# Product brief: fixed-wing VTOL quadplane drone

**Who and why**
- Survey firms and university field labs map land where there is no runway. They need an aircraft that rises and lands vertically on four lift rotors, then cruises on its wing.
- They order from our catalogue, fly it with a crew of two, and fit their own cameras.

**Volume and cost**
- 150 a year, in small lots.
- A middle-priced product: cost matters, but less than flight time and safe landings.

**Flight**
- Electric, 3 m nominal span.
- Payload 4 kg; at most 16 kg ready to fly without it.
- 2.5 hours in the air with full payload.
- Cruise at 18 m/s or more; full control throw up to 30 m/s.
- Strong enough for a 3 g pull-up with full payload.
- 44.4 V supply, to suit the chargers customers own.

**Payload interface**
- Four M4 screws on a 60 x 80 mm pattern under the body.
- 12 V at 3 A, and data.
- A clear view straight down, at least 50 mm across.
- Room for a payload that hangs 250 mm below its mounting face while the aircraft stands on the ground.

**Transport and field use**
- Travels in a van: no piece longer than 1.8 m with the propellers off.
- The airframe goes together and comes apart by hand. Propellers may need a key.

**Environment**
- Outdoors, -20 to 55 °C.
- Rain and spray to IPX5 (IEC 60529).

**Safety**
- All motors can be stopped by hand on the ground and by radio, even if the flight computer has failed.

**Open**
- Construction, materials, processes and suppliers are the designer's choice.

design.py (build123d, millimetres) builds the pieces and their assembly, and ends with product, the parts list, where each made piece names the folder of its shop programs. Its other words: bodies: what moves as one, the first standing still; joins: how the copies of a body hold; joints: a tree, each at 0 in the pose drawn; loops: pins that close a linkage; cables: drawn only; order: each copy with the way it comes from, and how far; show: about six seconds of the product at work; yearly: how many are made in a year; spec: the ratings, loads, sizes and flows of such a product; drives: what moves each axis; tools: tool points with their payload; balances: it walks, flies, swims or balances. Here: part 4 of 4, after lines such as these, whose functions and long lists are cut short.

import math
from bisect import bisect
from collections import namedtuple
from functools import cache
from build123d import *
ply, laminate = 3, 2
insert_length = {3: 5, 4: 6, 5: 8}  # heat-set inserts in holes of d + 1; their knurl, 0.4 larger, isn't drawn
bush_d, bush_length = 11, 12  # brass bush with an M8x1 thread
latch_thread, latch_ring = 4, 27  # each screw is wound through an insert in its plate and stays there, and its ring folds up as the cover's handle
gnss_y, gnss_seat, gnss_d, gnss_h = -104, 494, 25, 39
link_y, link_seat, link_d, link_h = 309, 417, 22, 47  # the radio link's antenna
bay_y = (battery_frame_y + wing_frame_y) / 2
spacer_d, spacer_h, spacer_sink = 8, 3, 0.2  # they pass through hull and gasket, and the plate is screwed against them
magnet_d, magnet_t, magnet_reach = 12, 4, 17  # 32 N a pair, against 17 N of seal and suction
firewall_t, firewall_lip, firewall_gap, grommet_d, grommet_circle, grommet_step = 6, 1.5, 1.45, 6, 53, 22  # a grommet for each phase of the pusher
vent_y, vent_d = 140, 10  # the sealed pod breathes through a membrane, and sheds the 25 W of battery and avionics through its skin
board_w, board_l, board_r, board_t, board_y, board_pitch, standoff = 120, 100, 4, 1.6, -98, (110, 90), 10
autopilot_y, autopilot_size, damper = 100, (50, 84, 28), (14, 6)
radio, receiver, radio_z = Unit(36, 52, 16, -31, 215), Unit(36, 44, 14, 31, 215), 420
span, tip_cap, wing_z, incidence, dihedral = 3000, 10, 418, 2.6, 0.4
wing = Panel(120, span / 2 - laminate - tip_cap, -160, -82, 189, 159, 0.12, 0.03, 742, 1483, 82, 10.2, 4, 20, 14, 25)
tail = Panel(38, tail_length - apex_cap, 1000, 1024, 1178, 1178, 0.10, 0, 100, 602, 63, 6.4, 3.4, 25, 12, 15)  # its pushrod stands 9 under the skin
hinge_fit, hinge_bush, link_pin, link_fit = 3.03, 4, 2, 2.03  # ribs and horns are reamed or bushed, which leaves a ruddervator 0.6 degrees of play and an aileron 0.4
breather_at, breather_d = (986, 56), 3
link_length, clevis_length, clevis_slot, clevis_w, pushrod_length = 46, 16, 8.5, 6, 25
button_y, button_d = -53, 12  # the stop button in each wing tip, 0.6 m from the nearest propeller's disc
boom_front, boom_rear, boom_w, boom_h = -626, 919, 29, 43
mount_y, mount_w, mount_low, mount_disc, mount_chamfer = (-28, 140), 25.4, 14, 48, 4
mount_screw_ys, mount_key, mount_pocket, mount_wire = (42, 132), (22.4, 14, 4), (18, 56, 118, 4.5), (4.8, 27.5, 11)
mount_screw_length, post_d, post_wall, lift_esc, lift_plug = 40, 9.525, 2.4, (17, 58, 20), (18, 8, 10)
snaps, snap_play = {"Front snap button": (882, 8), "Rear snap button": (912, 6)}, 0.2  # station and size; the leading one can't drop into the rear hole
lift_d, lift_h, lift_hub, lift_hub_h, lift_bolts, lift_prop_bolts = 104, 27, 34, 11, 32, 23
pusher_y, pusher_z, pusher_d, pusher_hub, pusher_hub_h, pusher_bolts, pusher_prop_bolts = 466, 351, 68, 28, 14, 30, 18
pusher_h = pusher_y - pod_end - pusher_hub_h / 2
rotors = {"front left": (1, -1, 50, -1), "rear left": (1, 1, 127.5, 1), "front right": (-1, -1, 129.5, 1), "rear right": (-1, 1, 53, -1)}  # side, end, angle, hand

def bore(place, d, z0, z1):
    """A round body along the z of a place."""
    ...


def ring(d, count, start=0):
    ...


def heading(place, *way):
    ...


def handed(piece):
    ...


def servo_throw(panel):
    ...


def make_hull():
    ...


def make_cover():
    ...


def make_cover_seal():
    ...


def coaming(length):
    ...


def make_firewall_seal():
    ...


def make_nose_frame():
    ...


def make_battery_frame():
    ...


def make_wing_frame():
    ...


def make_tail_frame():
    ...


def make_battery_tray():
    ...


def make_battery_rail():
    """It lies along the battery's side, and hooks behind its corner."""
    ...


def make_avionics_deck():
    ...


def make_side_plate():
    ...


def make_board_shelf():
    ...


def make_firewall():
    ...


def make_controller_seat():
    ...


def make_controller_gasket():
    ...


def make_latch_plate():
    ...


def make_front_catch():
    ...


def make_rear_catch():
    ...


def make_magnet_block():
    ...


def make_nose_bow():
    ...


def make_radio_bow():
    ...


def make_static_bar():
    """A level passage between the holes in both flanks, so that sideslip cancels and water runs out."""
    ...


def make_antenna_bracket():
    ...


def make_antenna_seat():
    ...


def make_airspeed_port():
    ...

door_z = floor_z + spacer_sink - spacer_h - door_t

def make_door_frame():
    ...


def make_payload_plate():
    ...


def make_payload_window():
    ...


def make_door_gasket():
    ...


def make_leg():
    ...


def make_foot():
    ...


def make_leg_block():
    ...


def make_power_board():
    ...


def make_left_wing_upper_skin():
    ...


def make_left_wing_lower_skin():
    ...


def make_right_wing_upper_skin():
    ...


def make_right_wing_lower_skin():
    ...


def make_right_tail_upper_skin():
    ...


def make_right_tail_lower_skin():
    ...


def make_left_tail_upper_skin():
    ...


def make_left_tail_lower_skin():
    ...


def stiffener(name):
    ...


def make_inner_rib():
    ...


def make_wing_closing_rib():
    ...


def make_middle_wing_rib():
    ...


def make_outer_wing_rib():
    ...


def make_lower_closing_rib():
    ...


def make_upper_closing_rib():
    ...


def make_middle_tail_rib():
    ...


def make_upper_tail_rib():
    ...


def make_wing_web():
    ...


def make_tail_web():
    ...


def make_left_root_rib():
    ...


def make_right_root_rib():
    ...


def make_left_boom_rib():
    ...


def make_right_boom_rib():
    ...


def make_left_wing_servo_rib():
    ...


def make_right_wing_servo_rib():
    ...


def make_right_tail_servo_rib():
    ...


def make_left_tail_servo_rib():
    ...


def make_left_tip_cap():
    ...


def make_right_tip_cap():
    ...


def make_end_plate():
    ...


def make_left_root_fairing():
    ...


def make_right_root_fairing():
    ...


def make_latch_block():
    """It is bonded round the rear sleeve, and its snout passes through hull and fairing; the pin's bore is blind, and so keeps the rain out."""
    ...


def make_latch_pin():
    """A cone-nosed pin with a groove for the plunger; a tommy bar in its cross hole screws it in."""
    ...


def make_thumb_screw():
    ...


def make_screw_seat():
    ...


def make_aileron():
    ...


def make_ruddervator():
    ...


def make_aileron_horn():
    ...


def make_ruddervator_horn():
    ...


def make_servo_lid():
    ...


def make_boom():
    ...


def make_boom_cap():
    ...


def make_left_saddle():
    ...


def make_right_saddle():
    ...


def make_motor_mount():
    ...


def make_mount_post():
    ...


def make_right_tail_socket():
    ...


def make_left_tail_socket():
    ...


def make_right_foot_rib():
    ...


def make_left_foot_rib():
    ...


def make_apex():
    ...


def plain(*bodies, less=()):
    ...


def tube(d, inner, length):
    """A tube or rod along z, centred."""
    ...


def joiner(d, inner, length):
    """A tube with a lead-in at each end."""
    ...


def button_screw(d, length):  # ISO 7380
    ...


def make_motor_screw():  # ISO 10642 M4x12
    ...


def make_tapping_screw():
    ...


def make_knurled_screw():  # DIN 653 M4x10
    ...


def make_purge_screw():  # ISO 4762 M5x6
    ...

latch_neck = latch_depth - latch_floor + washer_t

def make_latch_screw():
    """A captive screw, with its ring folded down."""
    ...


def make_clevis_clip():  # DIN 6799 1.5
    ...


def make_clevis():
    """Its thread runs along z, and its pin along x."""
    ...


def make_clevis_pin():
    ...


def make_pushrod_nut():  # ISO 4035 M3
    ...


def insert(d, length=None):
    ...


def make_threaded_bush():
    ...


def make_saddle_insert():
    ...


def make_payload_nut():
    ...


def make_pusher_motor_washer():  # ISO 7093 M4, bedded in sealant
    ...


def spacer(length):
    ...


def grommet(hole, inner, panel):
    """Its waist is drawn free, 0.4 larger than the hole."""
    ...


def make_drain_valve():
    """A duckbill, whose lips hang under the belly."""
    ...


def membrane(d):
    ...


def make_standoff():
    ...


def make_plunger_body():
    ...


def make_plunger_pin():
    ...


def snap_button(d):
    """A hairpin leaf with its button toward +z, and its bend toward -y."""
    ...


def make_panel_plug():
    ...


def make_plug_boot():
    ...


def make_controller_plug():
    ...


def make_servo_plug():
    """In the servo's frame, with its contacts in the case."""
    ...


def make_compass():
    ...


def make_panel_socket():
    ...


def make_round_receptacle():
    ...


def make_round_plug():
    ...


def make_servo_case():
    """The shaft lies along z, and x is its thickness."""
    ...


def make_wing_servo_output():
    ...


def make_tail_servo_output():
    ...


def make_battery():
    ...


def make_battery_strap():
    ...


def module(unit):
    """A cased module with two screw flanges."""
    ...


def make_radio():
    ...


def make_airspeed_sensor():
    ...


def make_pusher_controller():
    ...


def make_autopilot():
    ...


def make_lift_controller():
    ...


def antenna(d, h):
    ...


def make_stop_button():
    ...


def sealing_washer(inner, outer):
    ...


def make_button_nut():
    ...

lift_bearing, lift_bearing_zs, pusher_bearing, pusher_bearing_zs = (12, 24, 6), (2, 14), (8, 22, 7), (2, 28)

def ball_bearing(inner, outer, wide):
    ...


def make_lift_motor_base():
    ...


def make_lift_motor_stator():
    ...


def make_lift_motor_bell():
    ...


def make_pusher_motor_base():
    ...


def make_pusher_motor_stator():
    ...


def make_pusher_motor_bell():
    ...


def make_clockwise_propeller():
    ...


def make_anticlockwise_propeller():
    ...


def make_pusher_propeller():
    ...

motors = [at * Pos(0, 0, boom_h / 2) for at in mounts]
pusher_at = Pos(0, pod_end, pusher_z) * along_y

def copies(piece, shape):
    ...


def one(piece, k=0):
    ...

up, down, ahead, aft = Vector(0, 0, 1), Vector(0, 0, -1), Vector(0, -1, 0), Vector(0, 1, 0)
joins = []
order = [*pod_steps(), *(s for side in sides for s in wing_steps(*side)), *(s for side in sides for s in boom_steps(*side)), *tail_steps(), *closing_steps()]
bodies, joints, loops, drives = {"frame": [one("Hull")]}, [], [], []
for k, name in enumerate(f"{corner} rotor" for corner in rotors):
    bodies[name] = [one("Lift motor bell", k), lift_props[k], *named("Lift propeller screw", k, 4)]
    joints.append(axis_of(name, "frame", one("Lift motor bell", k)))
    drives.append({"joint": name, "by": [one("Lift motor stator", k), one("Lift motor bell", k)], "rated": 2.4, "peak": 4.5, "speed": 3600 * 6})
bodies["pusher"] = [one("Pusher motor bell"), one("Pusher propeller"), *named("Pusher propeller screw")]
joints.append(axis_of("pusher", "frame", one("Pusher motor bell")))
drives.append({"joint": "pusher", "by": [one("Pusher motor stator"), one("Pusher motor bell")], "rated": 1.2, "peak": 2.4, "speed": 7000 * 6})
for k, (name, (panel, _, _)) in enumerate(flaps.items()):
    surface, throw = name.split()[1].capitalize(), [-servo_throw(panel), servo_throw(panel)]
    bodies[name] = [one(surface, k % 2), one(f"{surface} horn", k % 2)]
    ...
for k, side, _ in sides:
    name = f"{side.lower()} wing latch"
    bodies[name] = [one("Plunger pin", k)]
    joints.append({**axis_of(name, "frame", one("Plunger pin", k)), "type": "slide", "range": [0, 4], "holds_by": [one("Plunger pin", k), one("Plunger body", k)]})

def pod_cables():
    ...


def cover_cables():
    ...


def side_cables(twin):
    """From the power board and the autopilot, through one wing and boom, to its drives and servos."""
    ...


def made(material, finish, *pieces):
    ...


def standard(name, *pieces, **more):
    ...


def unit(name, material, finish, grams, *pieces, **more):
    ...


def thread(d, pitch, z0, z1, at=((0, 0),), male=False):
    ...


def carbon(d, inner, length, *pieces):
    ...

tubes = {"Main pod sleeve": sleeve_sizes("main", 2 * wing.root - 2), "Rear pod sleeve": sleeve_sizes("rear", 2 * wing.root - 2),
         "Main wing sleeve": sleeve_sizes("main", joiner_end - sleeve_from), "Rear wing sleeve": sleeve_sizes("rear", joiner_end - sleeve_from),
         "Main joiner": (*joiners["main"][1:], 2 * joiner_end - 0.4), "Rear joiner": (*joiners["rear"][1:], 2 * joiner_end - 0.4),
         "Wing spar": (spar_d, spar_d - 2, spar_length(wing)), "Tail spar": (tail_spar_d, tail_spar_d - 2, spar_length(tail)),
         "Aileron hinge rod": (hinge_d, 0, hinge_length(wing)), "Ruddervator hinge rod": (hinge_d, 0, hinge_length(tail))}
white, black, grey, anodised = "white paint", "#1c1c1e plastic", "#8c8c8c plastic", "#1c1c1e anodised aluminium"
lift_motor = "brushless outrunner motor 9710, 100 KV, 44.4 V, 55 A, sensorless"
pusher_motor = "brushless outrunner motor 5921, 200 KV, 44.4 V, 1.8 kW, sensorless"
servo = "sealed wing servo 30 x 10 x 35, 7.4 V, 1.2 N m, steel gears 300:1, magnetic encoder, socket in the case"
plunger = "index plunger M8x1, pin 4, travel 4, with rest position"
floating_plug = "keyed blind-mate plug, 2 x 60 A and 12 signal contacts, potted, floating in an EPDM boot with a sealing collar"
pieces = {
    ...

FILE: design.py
    **made("aluminium 6061-T6", white, "Screw seat"), **made("PC", "clear", "Payload window"),
    **made("foam", "black rubber", "Door gasket", "Controller gasket"), **made("FR4", "green", "Power board"),
    **{piece: entry for name, sizes in tubes.items() for piece, entry in carbon(*sizes, name).items()},
    **unit(lift_motor, "aluminium", anodised, 45, "Lift motor base", threads=thread(4, 0.7, 0, 5, ring(lift_bolts, 4))),
    **unit(lift_motor, "copper", "#3b2418 paint", 125, "Lift motor stator"), **unit(lift_motor, "bearing steel", "steel", 10, "Lift motor bearing"),
    **unit(lift_motor, "aluminium", anodised, 95, "Lift motor bell", threads=thread(3, 0.5, lift_h, 21, ring(lift_prop_bolts, 4, 45))),
    **unit(pusher_motor, "aluminium", anodised, 50, "Pusher motor base", threads=thread(4, 0.7, 0, 6, ring(pusher_bolts, 4, 45))),
    **unit(pusher_motor, "copper", "copper", 175, "Pusher motor stator"), **unit(pusher_motor, "bearing steel", "steel", 12, "Pusher motor bearing"),
    **unit(pusher_motor, "aluminium", anodised, 120, "Pusher motor bell", threads=thread(3, 0.5, pusher_h, pusher_h - 8, ring(pusher_prop_bolts, 4, 45))),
    **unit("carbon propeller 32 x 11, clockwise", "carbon fibre", black, 105, "Clockwise propeller"),
    **unit("carbon propeller 32 x 11, anticlockwise", "carbon fibre", black, 105, "Anticlockwise propeller"),
    **unit("carbon pusher propeller 18 x 12", "carbon fibre", black, 45, "Pusher propeller"),
    **unit("brushless speed controller 12S 60 A, potted, opto-isolated input", "aluminium", anodised, 42, "Lift controller"),
    **unit("brushless speed controller 12S 80 A, potted, opto-isolated input, with a flanged heat sink", "aluminium", anodised, 105, "Pusher controller"),
    **unit(servo, "aluminium", "#b4232a anodised aluminium", 26, "Servo case"), **unit(servo, "steel", "steel", 3, "Wing servo output", "Tail servo output"),
    **unit("lithium battery pack 12S, 44.4 V 36 Ah, 1600 Wh, with protection board, thermistor, 200 A fuse and anti-spark plug", "PVC", "#2b3f66 plastic", 6400, "Battery"),
    **unit("hook-and-loop battery strap 25 x 600, with buckle", "fabric", "black", 18, "Battery strap", flexible=True),
    **unit("autopilot 5 V 4 W, with inertial sensors and a 7.4 V servo rail", "aluminium", "#d9772b plastic", 80, "Autopilot"),
    **unit("self-adhesive damper pad 14 x 6", "silicone", "#4a78c2 rubber", 1, "Damper"),
    **unit("data radio 2.4 GHz, 5 V 3 W, with a relay output", "aluminium", "aluminium", 55, "Radio"), **unit("multi-band GNSS receiver 5 V", "ABS", grey, 35, "Satellite receiver"),
    **unit("differential pressure airspeed sensor with barometer, 5 V", "ABS", grey, 12, "Airspeed sensor"), **unit("three-axis compass module 5 V, potted", "ABS", grey, 3, "Compass"),
    **unit("helical GNSS antenna 25 x 39, M8x1 stud", "PC", black, 22, "Satellite antenna", threads=thread(8, 1, 0, -8, male=True)),
    **unit("stub antenna 2.4 GHz 22 x 47, M8x1 stud", "PC", black, 18, "Radio antenna", threads=thread(8, 1, 0, -8, male=True)),
    **unit("sealed latching push button M12, motor stop switch", "stainless steel", "stainless steel", 9, "Stop button", threads=thread(button_d, 0.75, 0, -12, male=True)),
    **unit("sealing washer 12 x 16, EPDM", "rubber EPDM", "black rubber", 0.1, "Button seal"), **unit("sealing washer 3 x 6, EPDM", "rubber EPDM", "black rubber", 0.02, "Bracket seal"),
    **unit("sealing washer 8 x 14, EPDM", "rubber EPDM", "black rubber", 0.1, "Antenna seal"),
    **unit("panel nut M12x0.75", "brass", "chrome", 1, "Button nut", threads=thread(button_d, 0.75, 0, 2)),
    **unit(floating_plug, "PA6", "#e0b020 plastic", 8, "Wing plug", "Boom plug"), **unit(floating_plug, "rubber EPDM", "black rubber", 1, "Wing plug boot", "Boom plug boot"),
    **unit("keyed cable plug, 2 x 60 A and 2 signal contacts", "PA6", "#e0b020 plastic", 4, "Controller plug"), **unit("3-pole servo plug", "PA6", black, 0.5, "Servo plug"),
    **unit("keyed 8-pole round plug, 8 mm", "PA6", black, 2, "Cover plug"), **unit("keyed 8-pole round receptacle, 8 mm, sealed", "brass", "chrome", 2, "Payload receptacle"),
    **unit("keyed blind-mate socket, 2 x 60 A and 12 signal contacts, potted", "PA6", "#e0b020 plastic", 7, "Wing socket", "Boom socket"),
    **unit("keyed 3-pole round receptacle, 8 mm", "brass", "chrome", 2, "Tail receptacle"), **unit("keyed 3-pole round plug, 8 mm", "PA6", black, 2, "Tail plug"),
    **unit(plunger, "zinc steel", "zinc steel", 6, "Plunger body", threads=thread(8, 1, -1, -15, male=True)), **unit(plunger, "steel pin, blackened, with a pa6 knob", "black", 6, "Plunger pin"),
    **unit("brass heat-set bush M8x1, 11 x 12", "brass", "brass", 4.5, "Plunger bush", "Antenna bush", threads=thread(8, 1, 0, -bush_length)),
    **{name: unit(f"tube snap button {d} mm, single, for 25 mm tube", "stainless spring steel", "stainless steel", 6, name, flexible=True)[name] for name, (_, d) in snaps.items()},
    **unit("self-adhesive urethane foam tape 3 x 2, 2110 long", "foam", "#d8d8d8 rubber", 2.5, "Cover seal"),
    **unit("self-adhesive urethane foam tape 5 x 2, 100 long", "foam", "#d8d8d8 rubber", 0.1, "Firewall seal"),
    **unit("sealing washer 4 x 9, EPDM", "rubber EPDM", "black rubber", 0.04, "Latch seal", "Payload seal"), **unit("self-adhesive vent membrane 19, IP67", "fabric", "white", 0.1, "Vent membrane", flexible=True),
    **unit("sealing grommet for a 6 mm hole, 4 mm cable, 6 mm panel, EPDM", "rubber EPDM", "black rubber", 0.25, "Grommet", flexible=True),
    **unit("open grommet for an 11 mm hole, bore 8, 7.5 mm panel, silicone", "silicone", "black rubber", 0.7, "Lead grommet", flexible=True),
    **unit("duckbill drain valve for a 6 mm hole, silicone", "silicone", "black rubber", 0.2, "Drain valve", flexible=True),
    **unit("self-adhesive vent membrane 9, IP67", "fabric", "black", 0.03, "Wing breather", flexible=True),
    **unit("aluminium clevis M3, slot 2.5, for a 2 mm pin", "aluminium", anodised, 1.2, "Clevis", threads=thread(3, 0.5, clevis_slot, clevis_length)),
    **unit("bronze bush 3 x 4 x 3, bore E9", "phosphor bronze", "brass", 0.15, "Hinge bush"),
    **unit("headed clevis pin 2 x 7, grooved for an E-clip", "stainless steel", "stainless steel", 0.25, "Clevis pin"),
    **unit("captive screw M4 x 12 with a folding ring", "stainless steel", "stainless steel", 7, "Latch screw", threads=thread(4, 0.7, -latch_neck, -latch_neck - latch_thread, male=True)),
    **unit("flanged brass heat-set insert M5 x 8, with a nylon locking patch", "brass", "brass", 0.9, "Saddle insert", threads=thread(5, 0.8, 0, -insert_length[5])),
    **unit("bonding tee nut M4, flange 15, for 3 mm sheet", "stainless steel", "stainless steel", 1.7, "Payload nut", threads=thread(4, 0.7, -ply, 1)),
    **unit("large washer ISO7093 M4, 12 x 1", "stainless steel", "stainless steel", 0.8, "Pusher motor washer"), **unit("aluminium spacer M4, 8 x 3", "aluminium", "aluminium", 0.3, "Door spacer"),
    **unit("aluminium spacer M4, 8 x 6", "aluminium", "aluminium", 0.6, "Firewall spacer"),
    **unit("knurled thumb screw M4 x 10, low, head 16 x 3.5", "stainless steel", "stainless steel", 6, "Door screw", threads=thread(4, 0.7, 0, -10, male=True)),
    **unit("brass hexagon pillar M3 x 10, tapped through", "brass", "brass", 1.7, "Standoff", threads=thread(3, 0.5, 0, standoff)),
    **standard(f"MAGNET {magnet_d}x{magnet_t}", "Frame magnet", "Cover magnet"), **standard("DIN6799 1.5", "Clevis clip"),
    **standard(f"ROD M3x{pushrod_length}", "Pushrod"), **standard("ISO4035 M3", "Pushrod nut"), **standard("ISO4762 M5x6", "Purge screw", finish="stainless steel"),
    **standard("INSERT M3x5", "Bracket insert", "Tip insert", "Module insert", "Controller insert"), **standard("INSERT M4x6", "Catch insert", "Door insert"), **standard("INSERT M5x8", "Leg insert", "Pin insert"),
    **standard("INSERT M4x4", "Latch insert"), **standard("TAPPING 2.2x6.5", "Servo screw", "Lid screw", "Socket screw"), **standard("ISO10642 M4x12", "Lift motor screw"),
}
# These and the lift motors' screws carry a nylon locking patch, which does no harm to ABS; the latch pins are set with thread lock.
button_screws = {"Bracket screw": (3, 6), "Standoff screw": (3, 8), "Board screw": (3, 6), "End plate screw": (3, 6), "Module screw": (3, 6), "Lift propeller screw": (3, 16),
                 "Pusher propeller screw": (3, 20), "Pusher motor screw": (4, 12), "Mount screw": (4, mount_screw_length), "Leg screw": (5, 12), "Controller screw": (3, 6), "Payload screw": (4, 6)}
for piece, (d, length) in button_screws.items():
    pieces[piece] = {"bought": f"ISO7380 M{d}x{length}", "finish": "#202022 zinc flake" if "propeller" in piece or piece in ("Mount screw", "Bracket screw") else "stainless steel"}


def spin(turns, pusher=0, **surfaces):
    return {**{f"{name} rotor": 360 * turns * hand for name, (_, _, _, hand) in rotors.items()}, "pusher": 360 * pusher,
            **{f"{side} {surface} servo": angle for surface, angle in surfaces.items() for side in ("left", "right")}}


product = {
    "name": "Fixed-wing VTOL quadplane drone",
    "yearly": 150,
    "pieces": pieces, "bodies": bodies, "joins": joins, "joints": joints, "loops": loops, "drives": drives, "order": order,
    "balances": True,
    "tools": [{"on": one("Payload plate"), "at": [0, bay_y, door_z], "payload_kg": 4}],

    # 44.4 V rail: the battery (200 A fuse, anti-spark plug), 8 AWG to the power board and its shunt; 58 A in hover, and 163 A for seconds with all five motors at their limits.
    #   Each side: an XT60 plug, 12 AWG through the wing and boom plugs to two 60 A controllers, each limited to 30 A from the battery (93 N of lift), and three 14 AWG phases from each to its motor.
    #   Pusher: an XT60 plug, 12 AWG to its 80 A controller, limited to 41 A, and three 12 AWG phases through the firewall. No motor has a brake or an encoder.
    # 5 V 3 A rail: a converter on the power board feeds the autopilot, and through it the compasses.
    # 5 V 2 A rail: a second converter feeds the radio, GNSS receiver and airspeed sensor by the cover's lead, which also holds the relay's wires.
    #   Their serial data passes through 1 kilohm resistors on the board, and on to the autopilot in its own lead
    # 7.4 V 4 A rail: a converter feeds the autopilot's servo rail (2.8 A with all four at full load); the grey cable to each wing carries it with the signals.
    #   The twelve signal contacts at a wing's root: 7.4 V, 5 V, signal ground, aileron, ruddervator, front and rear controller, compass clock and data, the stop button's two, and a spare
    # 12 V 3 A rail: a converter feeds the receptacle in the payload plate.
    # Stop: transistors on the power board lie in the return of all five controllers. The button in either wing tip, which closes its circuit, and the radio's relay each switch them off without the autopilot; the battery's plug cuts everything.
    # The 60 mm of spare lead at each motor mount and servo is left out
    "cables": [*pod_cables(), *cover_cables(), *side_cables(1), *side_cables(-1)],
    "show": [{"move": spin(2), "seconds": 1.5}, {"move": spin(5, 3, aileron=servo_throw(wing), ruddervator=servo_throw(tail)), "seconds": 1.5, "steady": True},
             {"move": spin(7, 8, aileron=-servo_throw(wing), ruddervator=-servo_throw(tail)), "seconds": 1.5, "steady": True}, {"move": spin(8, 14, aileron=0, ruddervator=0), "seconds": 1.5, "steady": True}],
    # 20 kg at take-off, less the 4 kg payload; IPX5; 2.5 h at an estimated 520 W.
    # Loads: the payload in a pull-up of 3 g, a rotor at full lift, the pusher's standing thrust, and an aileron at full throw and 30 m/s
    "spec": {"grams": 16000, "size": [span, None, 760], "volts": 44.4, "watts": 520, "run_hours": 2.5, "ip": 5, "celsius": [-20, 55], "use": "outdoor",
             "loads": [{"on": one("Payload plate"), "newtons": 118, "way": down, "at": [0, bay_y, door_z]},
                       {"on": one("Motor mount"), "newtons": 93, "way": heading(motors[0], 0, 0, 1), "at": motors[0].position},
                       {"on": one("Firewall"), "newtons": 62, "way": ahead, "at": pusher_at.position}, {"joint": "left aileron", "newton_metres": 0.7}]},
}

if __name__ == "__main__":
    assembly = Compound(children=[
        *copies("Hull", make_hull()),  # Hull
        *copies("Cover", make_cover()),  # Cover
        *copies("Cover seal", make_cover_seal()),  # Cover seal
        *copies("Left nose coaming", coaming("nose")),  # Left nose coaming
        *copies("Right nose coaming", handed(coaming("nose"))),  # Right nose coaming
        *copies("Left front coaming", coaming("front")),  # Left front coaming
        *copies("Right front coaming", handed(coaming("front"))),  # Right front coaming
        *copies("Left middle coaming", coaming("middle")),  # Left middle coaming
        *copies("Right middle coaming", handed(coaming("middle"))),  # Right middle coaming
        *copies("Left rear coaming", coaming("rear")),  # Left rear coaming
        *copies("Right rear coaming", handed(coaming("rear"))),  # Right rear coaming
        *copies("Firewall", make_firewall()),  # Firewall
        *copies("Firewall seal", make_firewall_seal()),  # Firewall seal
        *copies("Firewall spacer", spacer(firewall_t)),  # Firewall spacer
        *copies("Grommet", grommet(grommet_d, 3.7, firewall_t)),  # Grommet
        *copies("Vent membrane", membrane(vent_d + 9)),  # Vent membrane
        *copies("Drain valve", make_drain_valve()),  # Drain valve
        *copies("Nose frame", make_nose_frame()),  # Nose frame
        *copies("Battery frame", make_battery_frame()),  # Battery frame
        *copies("Wing frame", make_wing_frame()),  # Wing frame
        *copies("Tail frame", make_tail_frame()),  # Tail frame
        *copies("Battery tray", make_battery_tray()),  # Battery tray
        *copies("Battery rail", make_battery_rail()),  # Battery rail
        *copies("Avionics deck", make_avionics_deck()),  # Avionics deck
        *copies("Board shelf", make_board_shelf()),  # Board shelf
        *copies("Side plate", make_side_plate()),  # Side plate
        *copies("Front catch", make_front_catch()),  # Front catch
        *copies("Rear catch", make_rear_catch()),  # Rear catch
        *copies("Catch insert", insert(4)),  # Catch insert
        *copies("Latch plate", make_latch_plate()),  # Latch plate
        *copies("Latch insert", insert(4, latch_thread)),  # Latch insert
        *copies("Latch seal", sealing_washer(4, 9)),  # Latch seal
        *copies("Latch screw", make_latch_screw()),  # Latch screw
        *copies("Magnet block", make_magnet_block()),  # Magnet block
        *copies("Frame magnet", plain(bore(Pos(), magnet_d, 0, magnet_t))),  # Frame magnet
        *copies("Cover magnet", plain(bore(Pos(), magnet_d, 0, magnet_t))),  # Cover magnet
        *copies("Nose bow", make_nose_bow()),  # Nose bow
        *copies("Radio bow", make_radio_bow()),  # Radio bow
        *copies("Static bar", make_static_bar()),  # Static bar
        *copies("Antenna bracket", make_antenna_bracket()),  # Antenna bracket
        *copies("Antenna seat", make_antenna_seat()),  # Antenna seat
        *copies("Bracket insert", insert(3)),  # Bracket insert
        *copies("Bracket seal", sealing_washer(3, 6)),  # Bracket seal
        *copies("Bracket screw", button_screw(*button_screws["Bracket screw"])),  # Bracket screw
        *copies("Antenna bush", make_threaded_bush()),  # Antenna bush
        *copies("Antenna seal", sealing_washer(8, 14)),  # Antenna seal
        *copies("Satellite antenna", antenna(gnss_d, gnss_h)),  # Satellite antenna
        *copies("Radio antenna", antenna(link_d, link_h)),  # Radio antenna
        *copies("Airspeed port", make_airspeed_port()),  # Airspeed port
        *copies("Purge screw", make_purge_screw()),  # Purge screw
        *copies("Door frame", make_door_frame()),  # Door frame
        *copies("Door insert", insert(4)),  # Door insert
        *copies("Door spacer", spacer(spacer_h)),  # Door spacer
        *copies("Door gasket", make_door_gasket()),  # Door gasket
        *copies("Payload plate", make_payload_plate()),  # Payload plate
        *copies("Payload window", make_payload_window()),  # Payload window
        *copies("Payload receptacle", make_round_receptacle()),  # Payload receptacle
        *copies("Door screw", make_knurled_screw()),  # Door screw
        *copies("Leg", make_leg()),  # Leg
        *copies("Leg block", make_leg_block()),  # Leg block
        *copies("Leg insert", insert(5)),  # Leg insert
        *copies("Leg screw", button_screw(*button_screws["Leg screw"])),  # Leg screw
        *copies("Foot", make_foot()),  # Foot
        *copies("Battery", make_battery()),  # Battery
        *copies("Battery strap", make_battery_strap()),  # Battery strap
        *copies("Power board", make_power_board()),  # Power board
        *copies("Standoff", make_standoff()),  # Standoff
        *copies("Standoff screw", button_screw(*button_screws["Standoff screw"])),  # Standoff screw
        *copies("Board screw", button_screw(*button_screws["Board screw"])),  # Board screw
        *copies("Autopilot", make_autopilot()),  # Autopilot
        *copies("Damper", plain(bore(Pos(), damper[0], 0, damper[1]))),  # Damper
        *copies("Radio", make_radio()),  # Radio
        *copies("Cover plug", make_round_plug()),  # Cover plug
        *copies("Satellite receiver", module(receiver)),  # Satellite receiver
        *copies("Pusher controller", make_pusher_controller()),  # Pusher controller
        *copies("Controller seat", make_controller_seat()),  # Controller seat
        *copies("Controller gasket", make_controller_gasket()),  # Controller gasket
        *copies("Controller insert", insert(3)),  # Controller insert
        *copies("Controller screw", button_screw(*button_screws["Controller screw"])),  # Controller screw
        *copies("Airspeed sensor", make_airspeed_sensor()),  # Airspeed sensor
        *copies("Module screw", button_screw(*button_screws["Module screw"])),  # Module screw
        *copies("Module insert", insert(3)),  # Module insert
        *copies("Payload nut", make_payload_nut()),  # Payload nut
        *copies("Payload seal", sealing_washer(4, 9)),  # Payload seal
        *copies("Payload screw", button_screw(*button_screws["Payload screw"])),  # Payload screw
        *copies("Button seal", sealing_washer(button_d, 16)),  # Button seal
        *copies("Stop button", make_stop_button()),  # Stop button
        *copies("Button nut", make_button_nut()),  # Button nut
        *copies("Pusher motor base", make_pusher_motor_base()),  # Pusher motor base
        *copies("Pusher motor stator", make_pusher_motor_stator()),  # Pusher motor stator
        *copies("Pusher motor bearing", ball_bearing(*pusher_bearing)),  # Pusher motor bearing
        *copies("Pusher motor bell", make_pusher_motor_bell()),  # Pusher motor bell
        *copies("Pusher motor washer", make_pusher_motor_washer()),  # Pusher motor washer
        *copies("Pusher motor screw", button_screw(*button_screws["Pusher motor screw"])),  # Pusher motor screw
        *copies("Pusher propeller", make_pusher_propeller()),  # Pusher propeller
        *copies("Pusher propeller screw", button_screw(*button_screws["Pusher propeller screw"])),  # Pusher propeller screw
        *copies("Main pod sleeve", tube(*tubes["Main pod sleeve"])),  # Main pod sleeve
        *copies("Rear pod sleeve", tube(*tubes["Rear pod sleeve"])),  # Rear pod sleeve
        *copies("Main joiner", joiner(*tubes["Main joiner"])),  # Main joiner
        *copies("Rear joiner", joiner(*tubes["Rear joiner"])),  # Rear joiner
        *copies("Latch block", make_latch_block()),  # Latch block
        *copies("Plunger bush", make_threaded_bush()),  # Plunger bush
        *copies("Plunger body", make_plunger_body()),  # Plunger body
        *copies("Plunger pin", make_plunger_pin()),  # Plunger pin
        *copies("Wing socket", make_panel_socket()),  # Wing socket
        *copies("Wing plug", make_panel_plug()),  # Wing plug
        *copies("Wing plug boot", make_plug_boot()),  # Wing plug boot
        *copies("Latch pin", make_latch_pin()),  # Latch pin
        *copies("Pin insert", insert(5)),  # Pin insert
        *copies("Main wing sleeve", tube(*tubes["Main wing sleeve"])),  # Main wing sleeve
        *copies("Rear wing sleeve", tube(*tubes["Rear wing sleeve"])),  # Rear wing sleeve
        *copies("Wing spar", tube(*tubes["Wing spar"])),  # Wing spar
        *copies("Inner rib", make_inner_rib()),  # Inner rib
        *copies("Wing closing rib", make_wing_closing_rib()),  # Wing closing rib
        *copies("Middle wing rib", make_middle_wing_rib()),  # Middle wing rib
        *copies("Outer wing rib", make_outer_wing_rib()),  # Outer wing rib
        *copies("Inner stiffener A", stiffener("Inner stiffener A")),  # Inner stiffener A
        *copies("Inner stiffener B", stiffener("Inner stiffener B")),  # Inner stiffener B
        *copies("Inner stiffener C", stiffener("Inner stiffener C")),  # Inner stiffener C
        *copies("Inner stiffener D", stiffener("Inner stiffener D")),  # Inner stiffener D
        *copies("Inner stiffener E", stiffener("Inner stiffener E")),  # Inner stiffener E
        *copies("Inner stiffener F", stiffener("Inner stiffener F")),  # Inner stiffener F
        *copies("Inner stiffener G", stiffener("Inner stiffener G")),  # Inner stiffener G
        *copies("Inner stiffener H", stiffener("Inner stiffener H")),  # Inner stiffener H
        *copies("Inner stiffener J", stiffener("Inner stiffener J")),  # Inner stiffener J
        *copies("Inner stiffener K", stiffener("Inner stiffener K")),  # Inner stiffener K
        *copies("Outer stiffener A", stiffener("Outer stiffener A")),  # Outer stiffener A
        *copies("Outer stiffener B", stiffener("Outer stiffener B")),  # Outer stiffener B
        *copies("Outer stiffener C", stiffener("Outer stiffener C")),  # Outer stiffener C
        *copies("Outer stiffener D", stiffener("Outer stiffener D")),  # Outer stiffener D
        *copies("Outer stiffener E", stiffener("Outer stiffener E")),  # Outer stiffener E
        *copies("Outer stiffener F", stiffener("Outer stiffener F")),  # Outer stiffener F
        *copies("Outer stiffener G", stiffener("Outer stiffener G")),  # Outer stiffener G
        *copies("Outer stiffener H", stiffener("Outer stiffener H")),  # Outer stiffener H
        *copies("Outer stiffener J", stiffener("Outer stiffener J")),  # Outer stiffener J
        *copies("Outer stiffener K", stiffener("Outer stiffener K")),  # Outer stiffener K
        *copies("Wing breather", membrane(breather_d + 6)),  # Wing breather
        *copies("Compass", make_compass()),  # Compass
        *copies("End plate", make_end_plate()),  # End plate
        *copies("Tip insert", insert(3)),  # Tip insert
        *copies("End plate screw", button_screw(*button_screws["End plate screw"])),  # End plate screw
        *copies("Screw seat", make_screw_seat()),  # Screw seat
        *copies("Thumb screw", make_thumb_screw()),  # Thumb screw
        *copies("Saddle insert", make_saddle_insert()),  # Saddle insert
        *copies("Boom plug", make_panel_plug()),  # Boom plug
        *copies("Boom plug boot", make_plug_boot()),  # Boom plug boot
        *copies("Boom socket", make_panel_socket()),  # Boom socket
        *copies("Boom", make_boom()),  # Boom
        *copies("Boom cap", make_boom_cap()),  # Boom cap
        *copies("Left saddle", make_left_saddle()),  # Left saddle
        *copies("Right saddle", make_right_saddle()),  # Right saddle
        *copies("Motor mount", make_motor_mount()),  # Motor mount
        *copies("Mount post", make_mount_post()),  # Mount post
        *copies("Mount screw", button_screw(*button_screws["Mount screw"])),  # Mount screw
        *copies("Lift controller", make_lift_controller()),  # Lift controller
        *copies("Controller plug", make_controller_plug()),  # Controller plug
        *copies("Lead grommet", grommet(mount_wire[2], 8, boom_h / 2 - mount_low)),  # Lead grommet
        *copies("Lift motor base", make_lift_motor_base()),  # Lift motor base
        *copies("Lift motor stator", make_lift_motor_stator()),  # Lift motor stator
        *copies("Lift motor bearing", ball_bearing(*lift_bearing)),  # Lift motor bearing
        *copies("Lift motor bell", make_lift_motor_bell()),  # Lift motor bell
        *copies("Lift motor screw", make_motor_screw()),  # Lift motor screw
        *copies("Clockwise propeller", make_clockwise_propeller()),  # Clockwise propeller
        *copies("Anticlockwise propeller", make_anticlockwise_propeller()),  # Anticlockwise propeller
        *copies("Lift propeller screw", button_screw(*button_screws["Lift propeller screw"])),  # Lift propeller screw
        *copies("Right tail socket", make_right_tail_socket()),  # Right tail socket
        *copies("Left tail socket", make_left_tail_socket()),  # Left tail socket
        *copies("Apex", make_apex()),  # Apex
        *copies("Tail spar", tube(*tubes["Tail spar"])),  # Tail spar
        *copies("Lower closing rib", make_lower_closing_rib()),  # Lower closing rib
        *copies("Upper closing rib", make_upper_closing_rib()),  # Upper closing rib
        *copies("Middle tail rib", make_middle_tail_rib()),  # Middle tail rib
        *copies("Upper tail rib", make_upper_tail_rib()),  # Upper tail rib
        *copies("Tail stiffener A", stiffener("Tail stiffener A")),  # Tail stiffener A
        *copies("Tail stiffener B", stiffener("Tail stiffener B")),  # Tail stiffener B
        *copies("Socket screw", make_tapping_screw()),  # Socket screw
        *copies("Tail receptacle", make_round_receptacle()),  # Tail receptacle
        *copies("Tail plug", make_round_plug()),  # Tail plug
        *copies("Front snap button", snap_button(snaps["Front snap button"][1])),  # Front snap button
        *copies("Rear snap button", snap_button(snaps["Rear snap button"][1])),  # Rear snap button
        *copies("Wing web", make_wing_web()),  # Wing web
        *copies("Tail web", make_tail_web()),  # Tail web
        *copies("Aileron", make_aileron()),  # Aileron
        *copies("Ruddervator", make_ruddervator()),  # Ruddervator
        *copies("Aileron horn", make_aileron_horn()),  # Aileron horn
        *copies("Ruddervator horn", make_ruddervator_horn()),  # Ruddervator horn
        *copies("Aileron hinge rod", tube(*tubes["Aileron hinge rod"])),  # Aileron hinge rod
        *copies("Ruddervator hinge rod", tube(*tubes["Ruddervator hinge rod"])),  # Ruddervator hinge rod
        *copies("Hinge bush", tube(hinge_bush, hinge_fit, 3)),  # Hinge bush
        *copies("Servo case", make_servo_case()),  # Servo case
        *copies("Servo plug", make_servo_plug()),  # Servo plug
        *copies("Wing servo output", make_wing_servo_output()),  # Wing servo output
        *copies("Tail servo output", make_tail_servo_output()),  # Tail servo output
        *copies("Servo screw", make_tapping_screw()),  # Servo screw
        *copies("Servo lid", make_servo_lid()),  # Servo lid
        *copies("Lid screw", make_tapping_screw()),  # Lid screw
        *copies("Clevis", make_clevis()),  # Clevis
        *copies("Pushrod", plain(bore(Pos(), 3, 0, -pushrod_length))),  # Pushrod
        *copies("Pushrod nut", make_pushrod_nut()),  # Pushrod nut
        *copies("Clevis pin", make_clevis_pin()),  # Clevis pin
        *copies("Clevis clip", make_clevis_clip()),  # Clevis clip
        *copies("Left root fairing", make_left_root_fairing()),  # Left root fairing
        *copies("Right root fairing", make_right_root_fairing()),  # Right root fairing
        *copies("Left root rib", make_left_root_rib()),  # Left root rib
        *copies("Right root rib", make_right_root_rib()),  # Right root rib
        *copies("Left boom rib", make_left_boom_rib()),  # Left boom rib
        *copies("Right boom rib", make_right_boom_rib()),  # Right boom rib
        *copies("Left wing servo rib", make_left_wing_servo_rib()),  # Left wing servo rib
        *copies("Right wing servo rib", make_right_wing_servo_rib()),  # Right wing servo rib
        *copies("Left tip cap", make_left_tip_cap()),  # Left tip cap
        *copies("Right tip cap", make_right_tip_cap()),  # Right tip cap
        *copies("Left wing upper skin", make_left_wing_upper_skin()),  # Left wing upper skin
        *copies("Right wing upper skin", make_right_wing_upper_skin()),  # Right wing upper skin
        *copies("Left wing lower skin", make_left_wing_lower_skin()),  # Left wing lower skin
        *copies("Right wing lower skin", make_right_wing_lower_skin()),  # Right wing lower skin
        *copies("Right foot rib", make_right_foot_rib()),  # Right foot rib
        *copies("Left foot rib", make_left_foot_rib()),  # Left foot rib
        *copies("Right tail servo rib", make_right_tail_servo_rib()),  # Right tail servo rib
        *copies("Left tail servo rib", make_left_tail_servo_rib()),  # Left tail servo rib
        *copies("Right tail upper skin", make_right_tail_upper_skin()),  # Right tail upper skin
        *copies("Left tail upper skin", make_left_tail_upper_skin()),  # Left tail upper skin
        *copies("Right tail lower skin", make_right_tail_lower_skin()),  # Right tail lower skin
        *copies("Left tail lower skin", make_left_tail_lower_skin()),  # Left tail lower skin
    ])
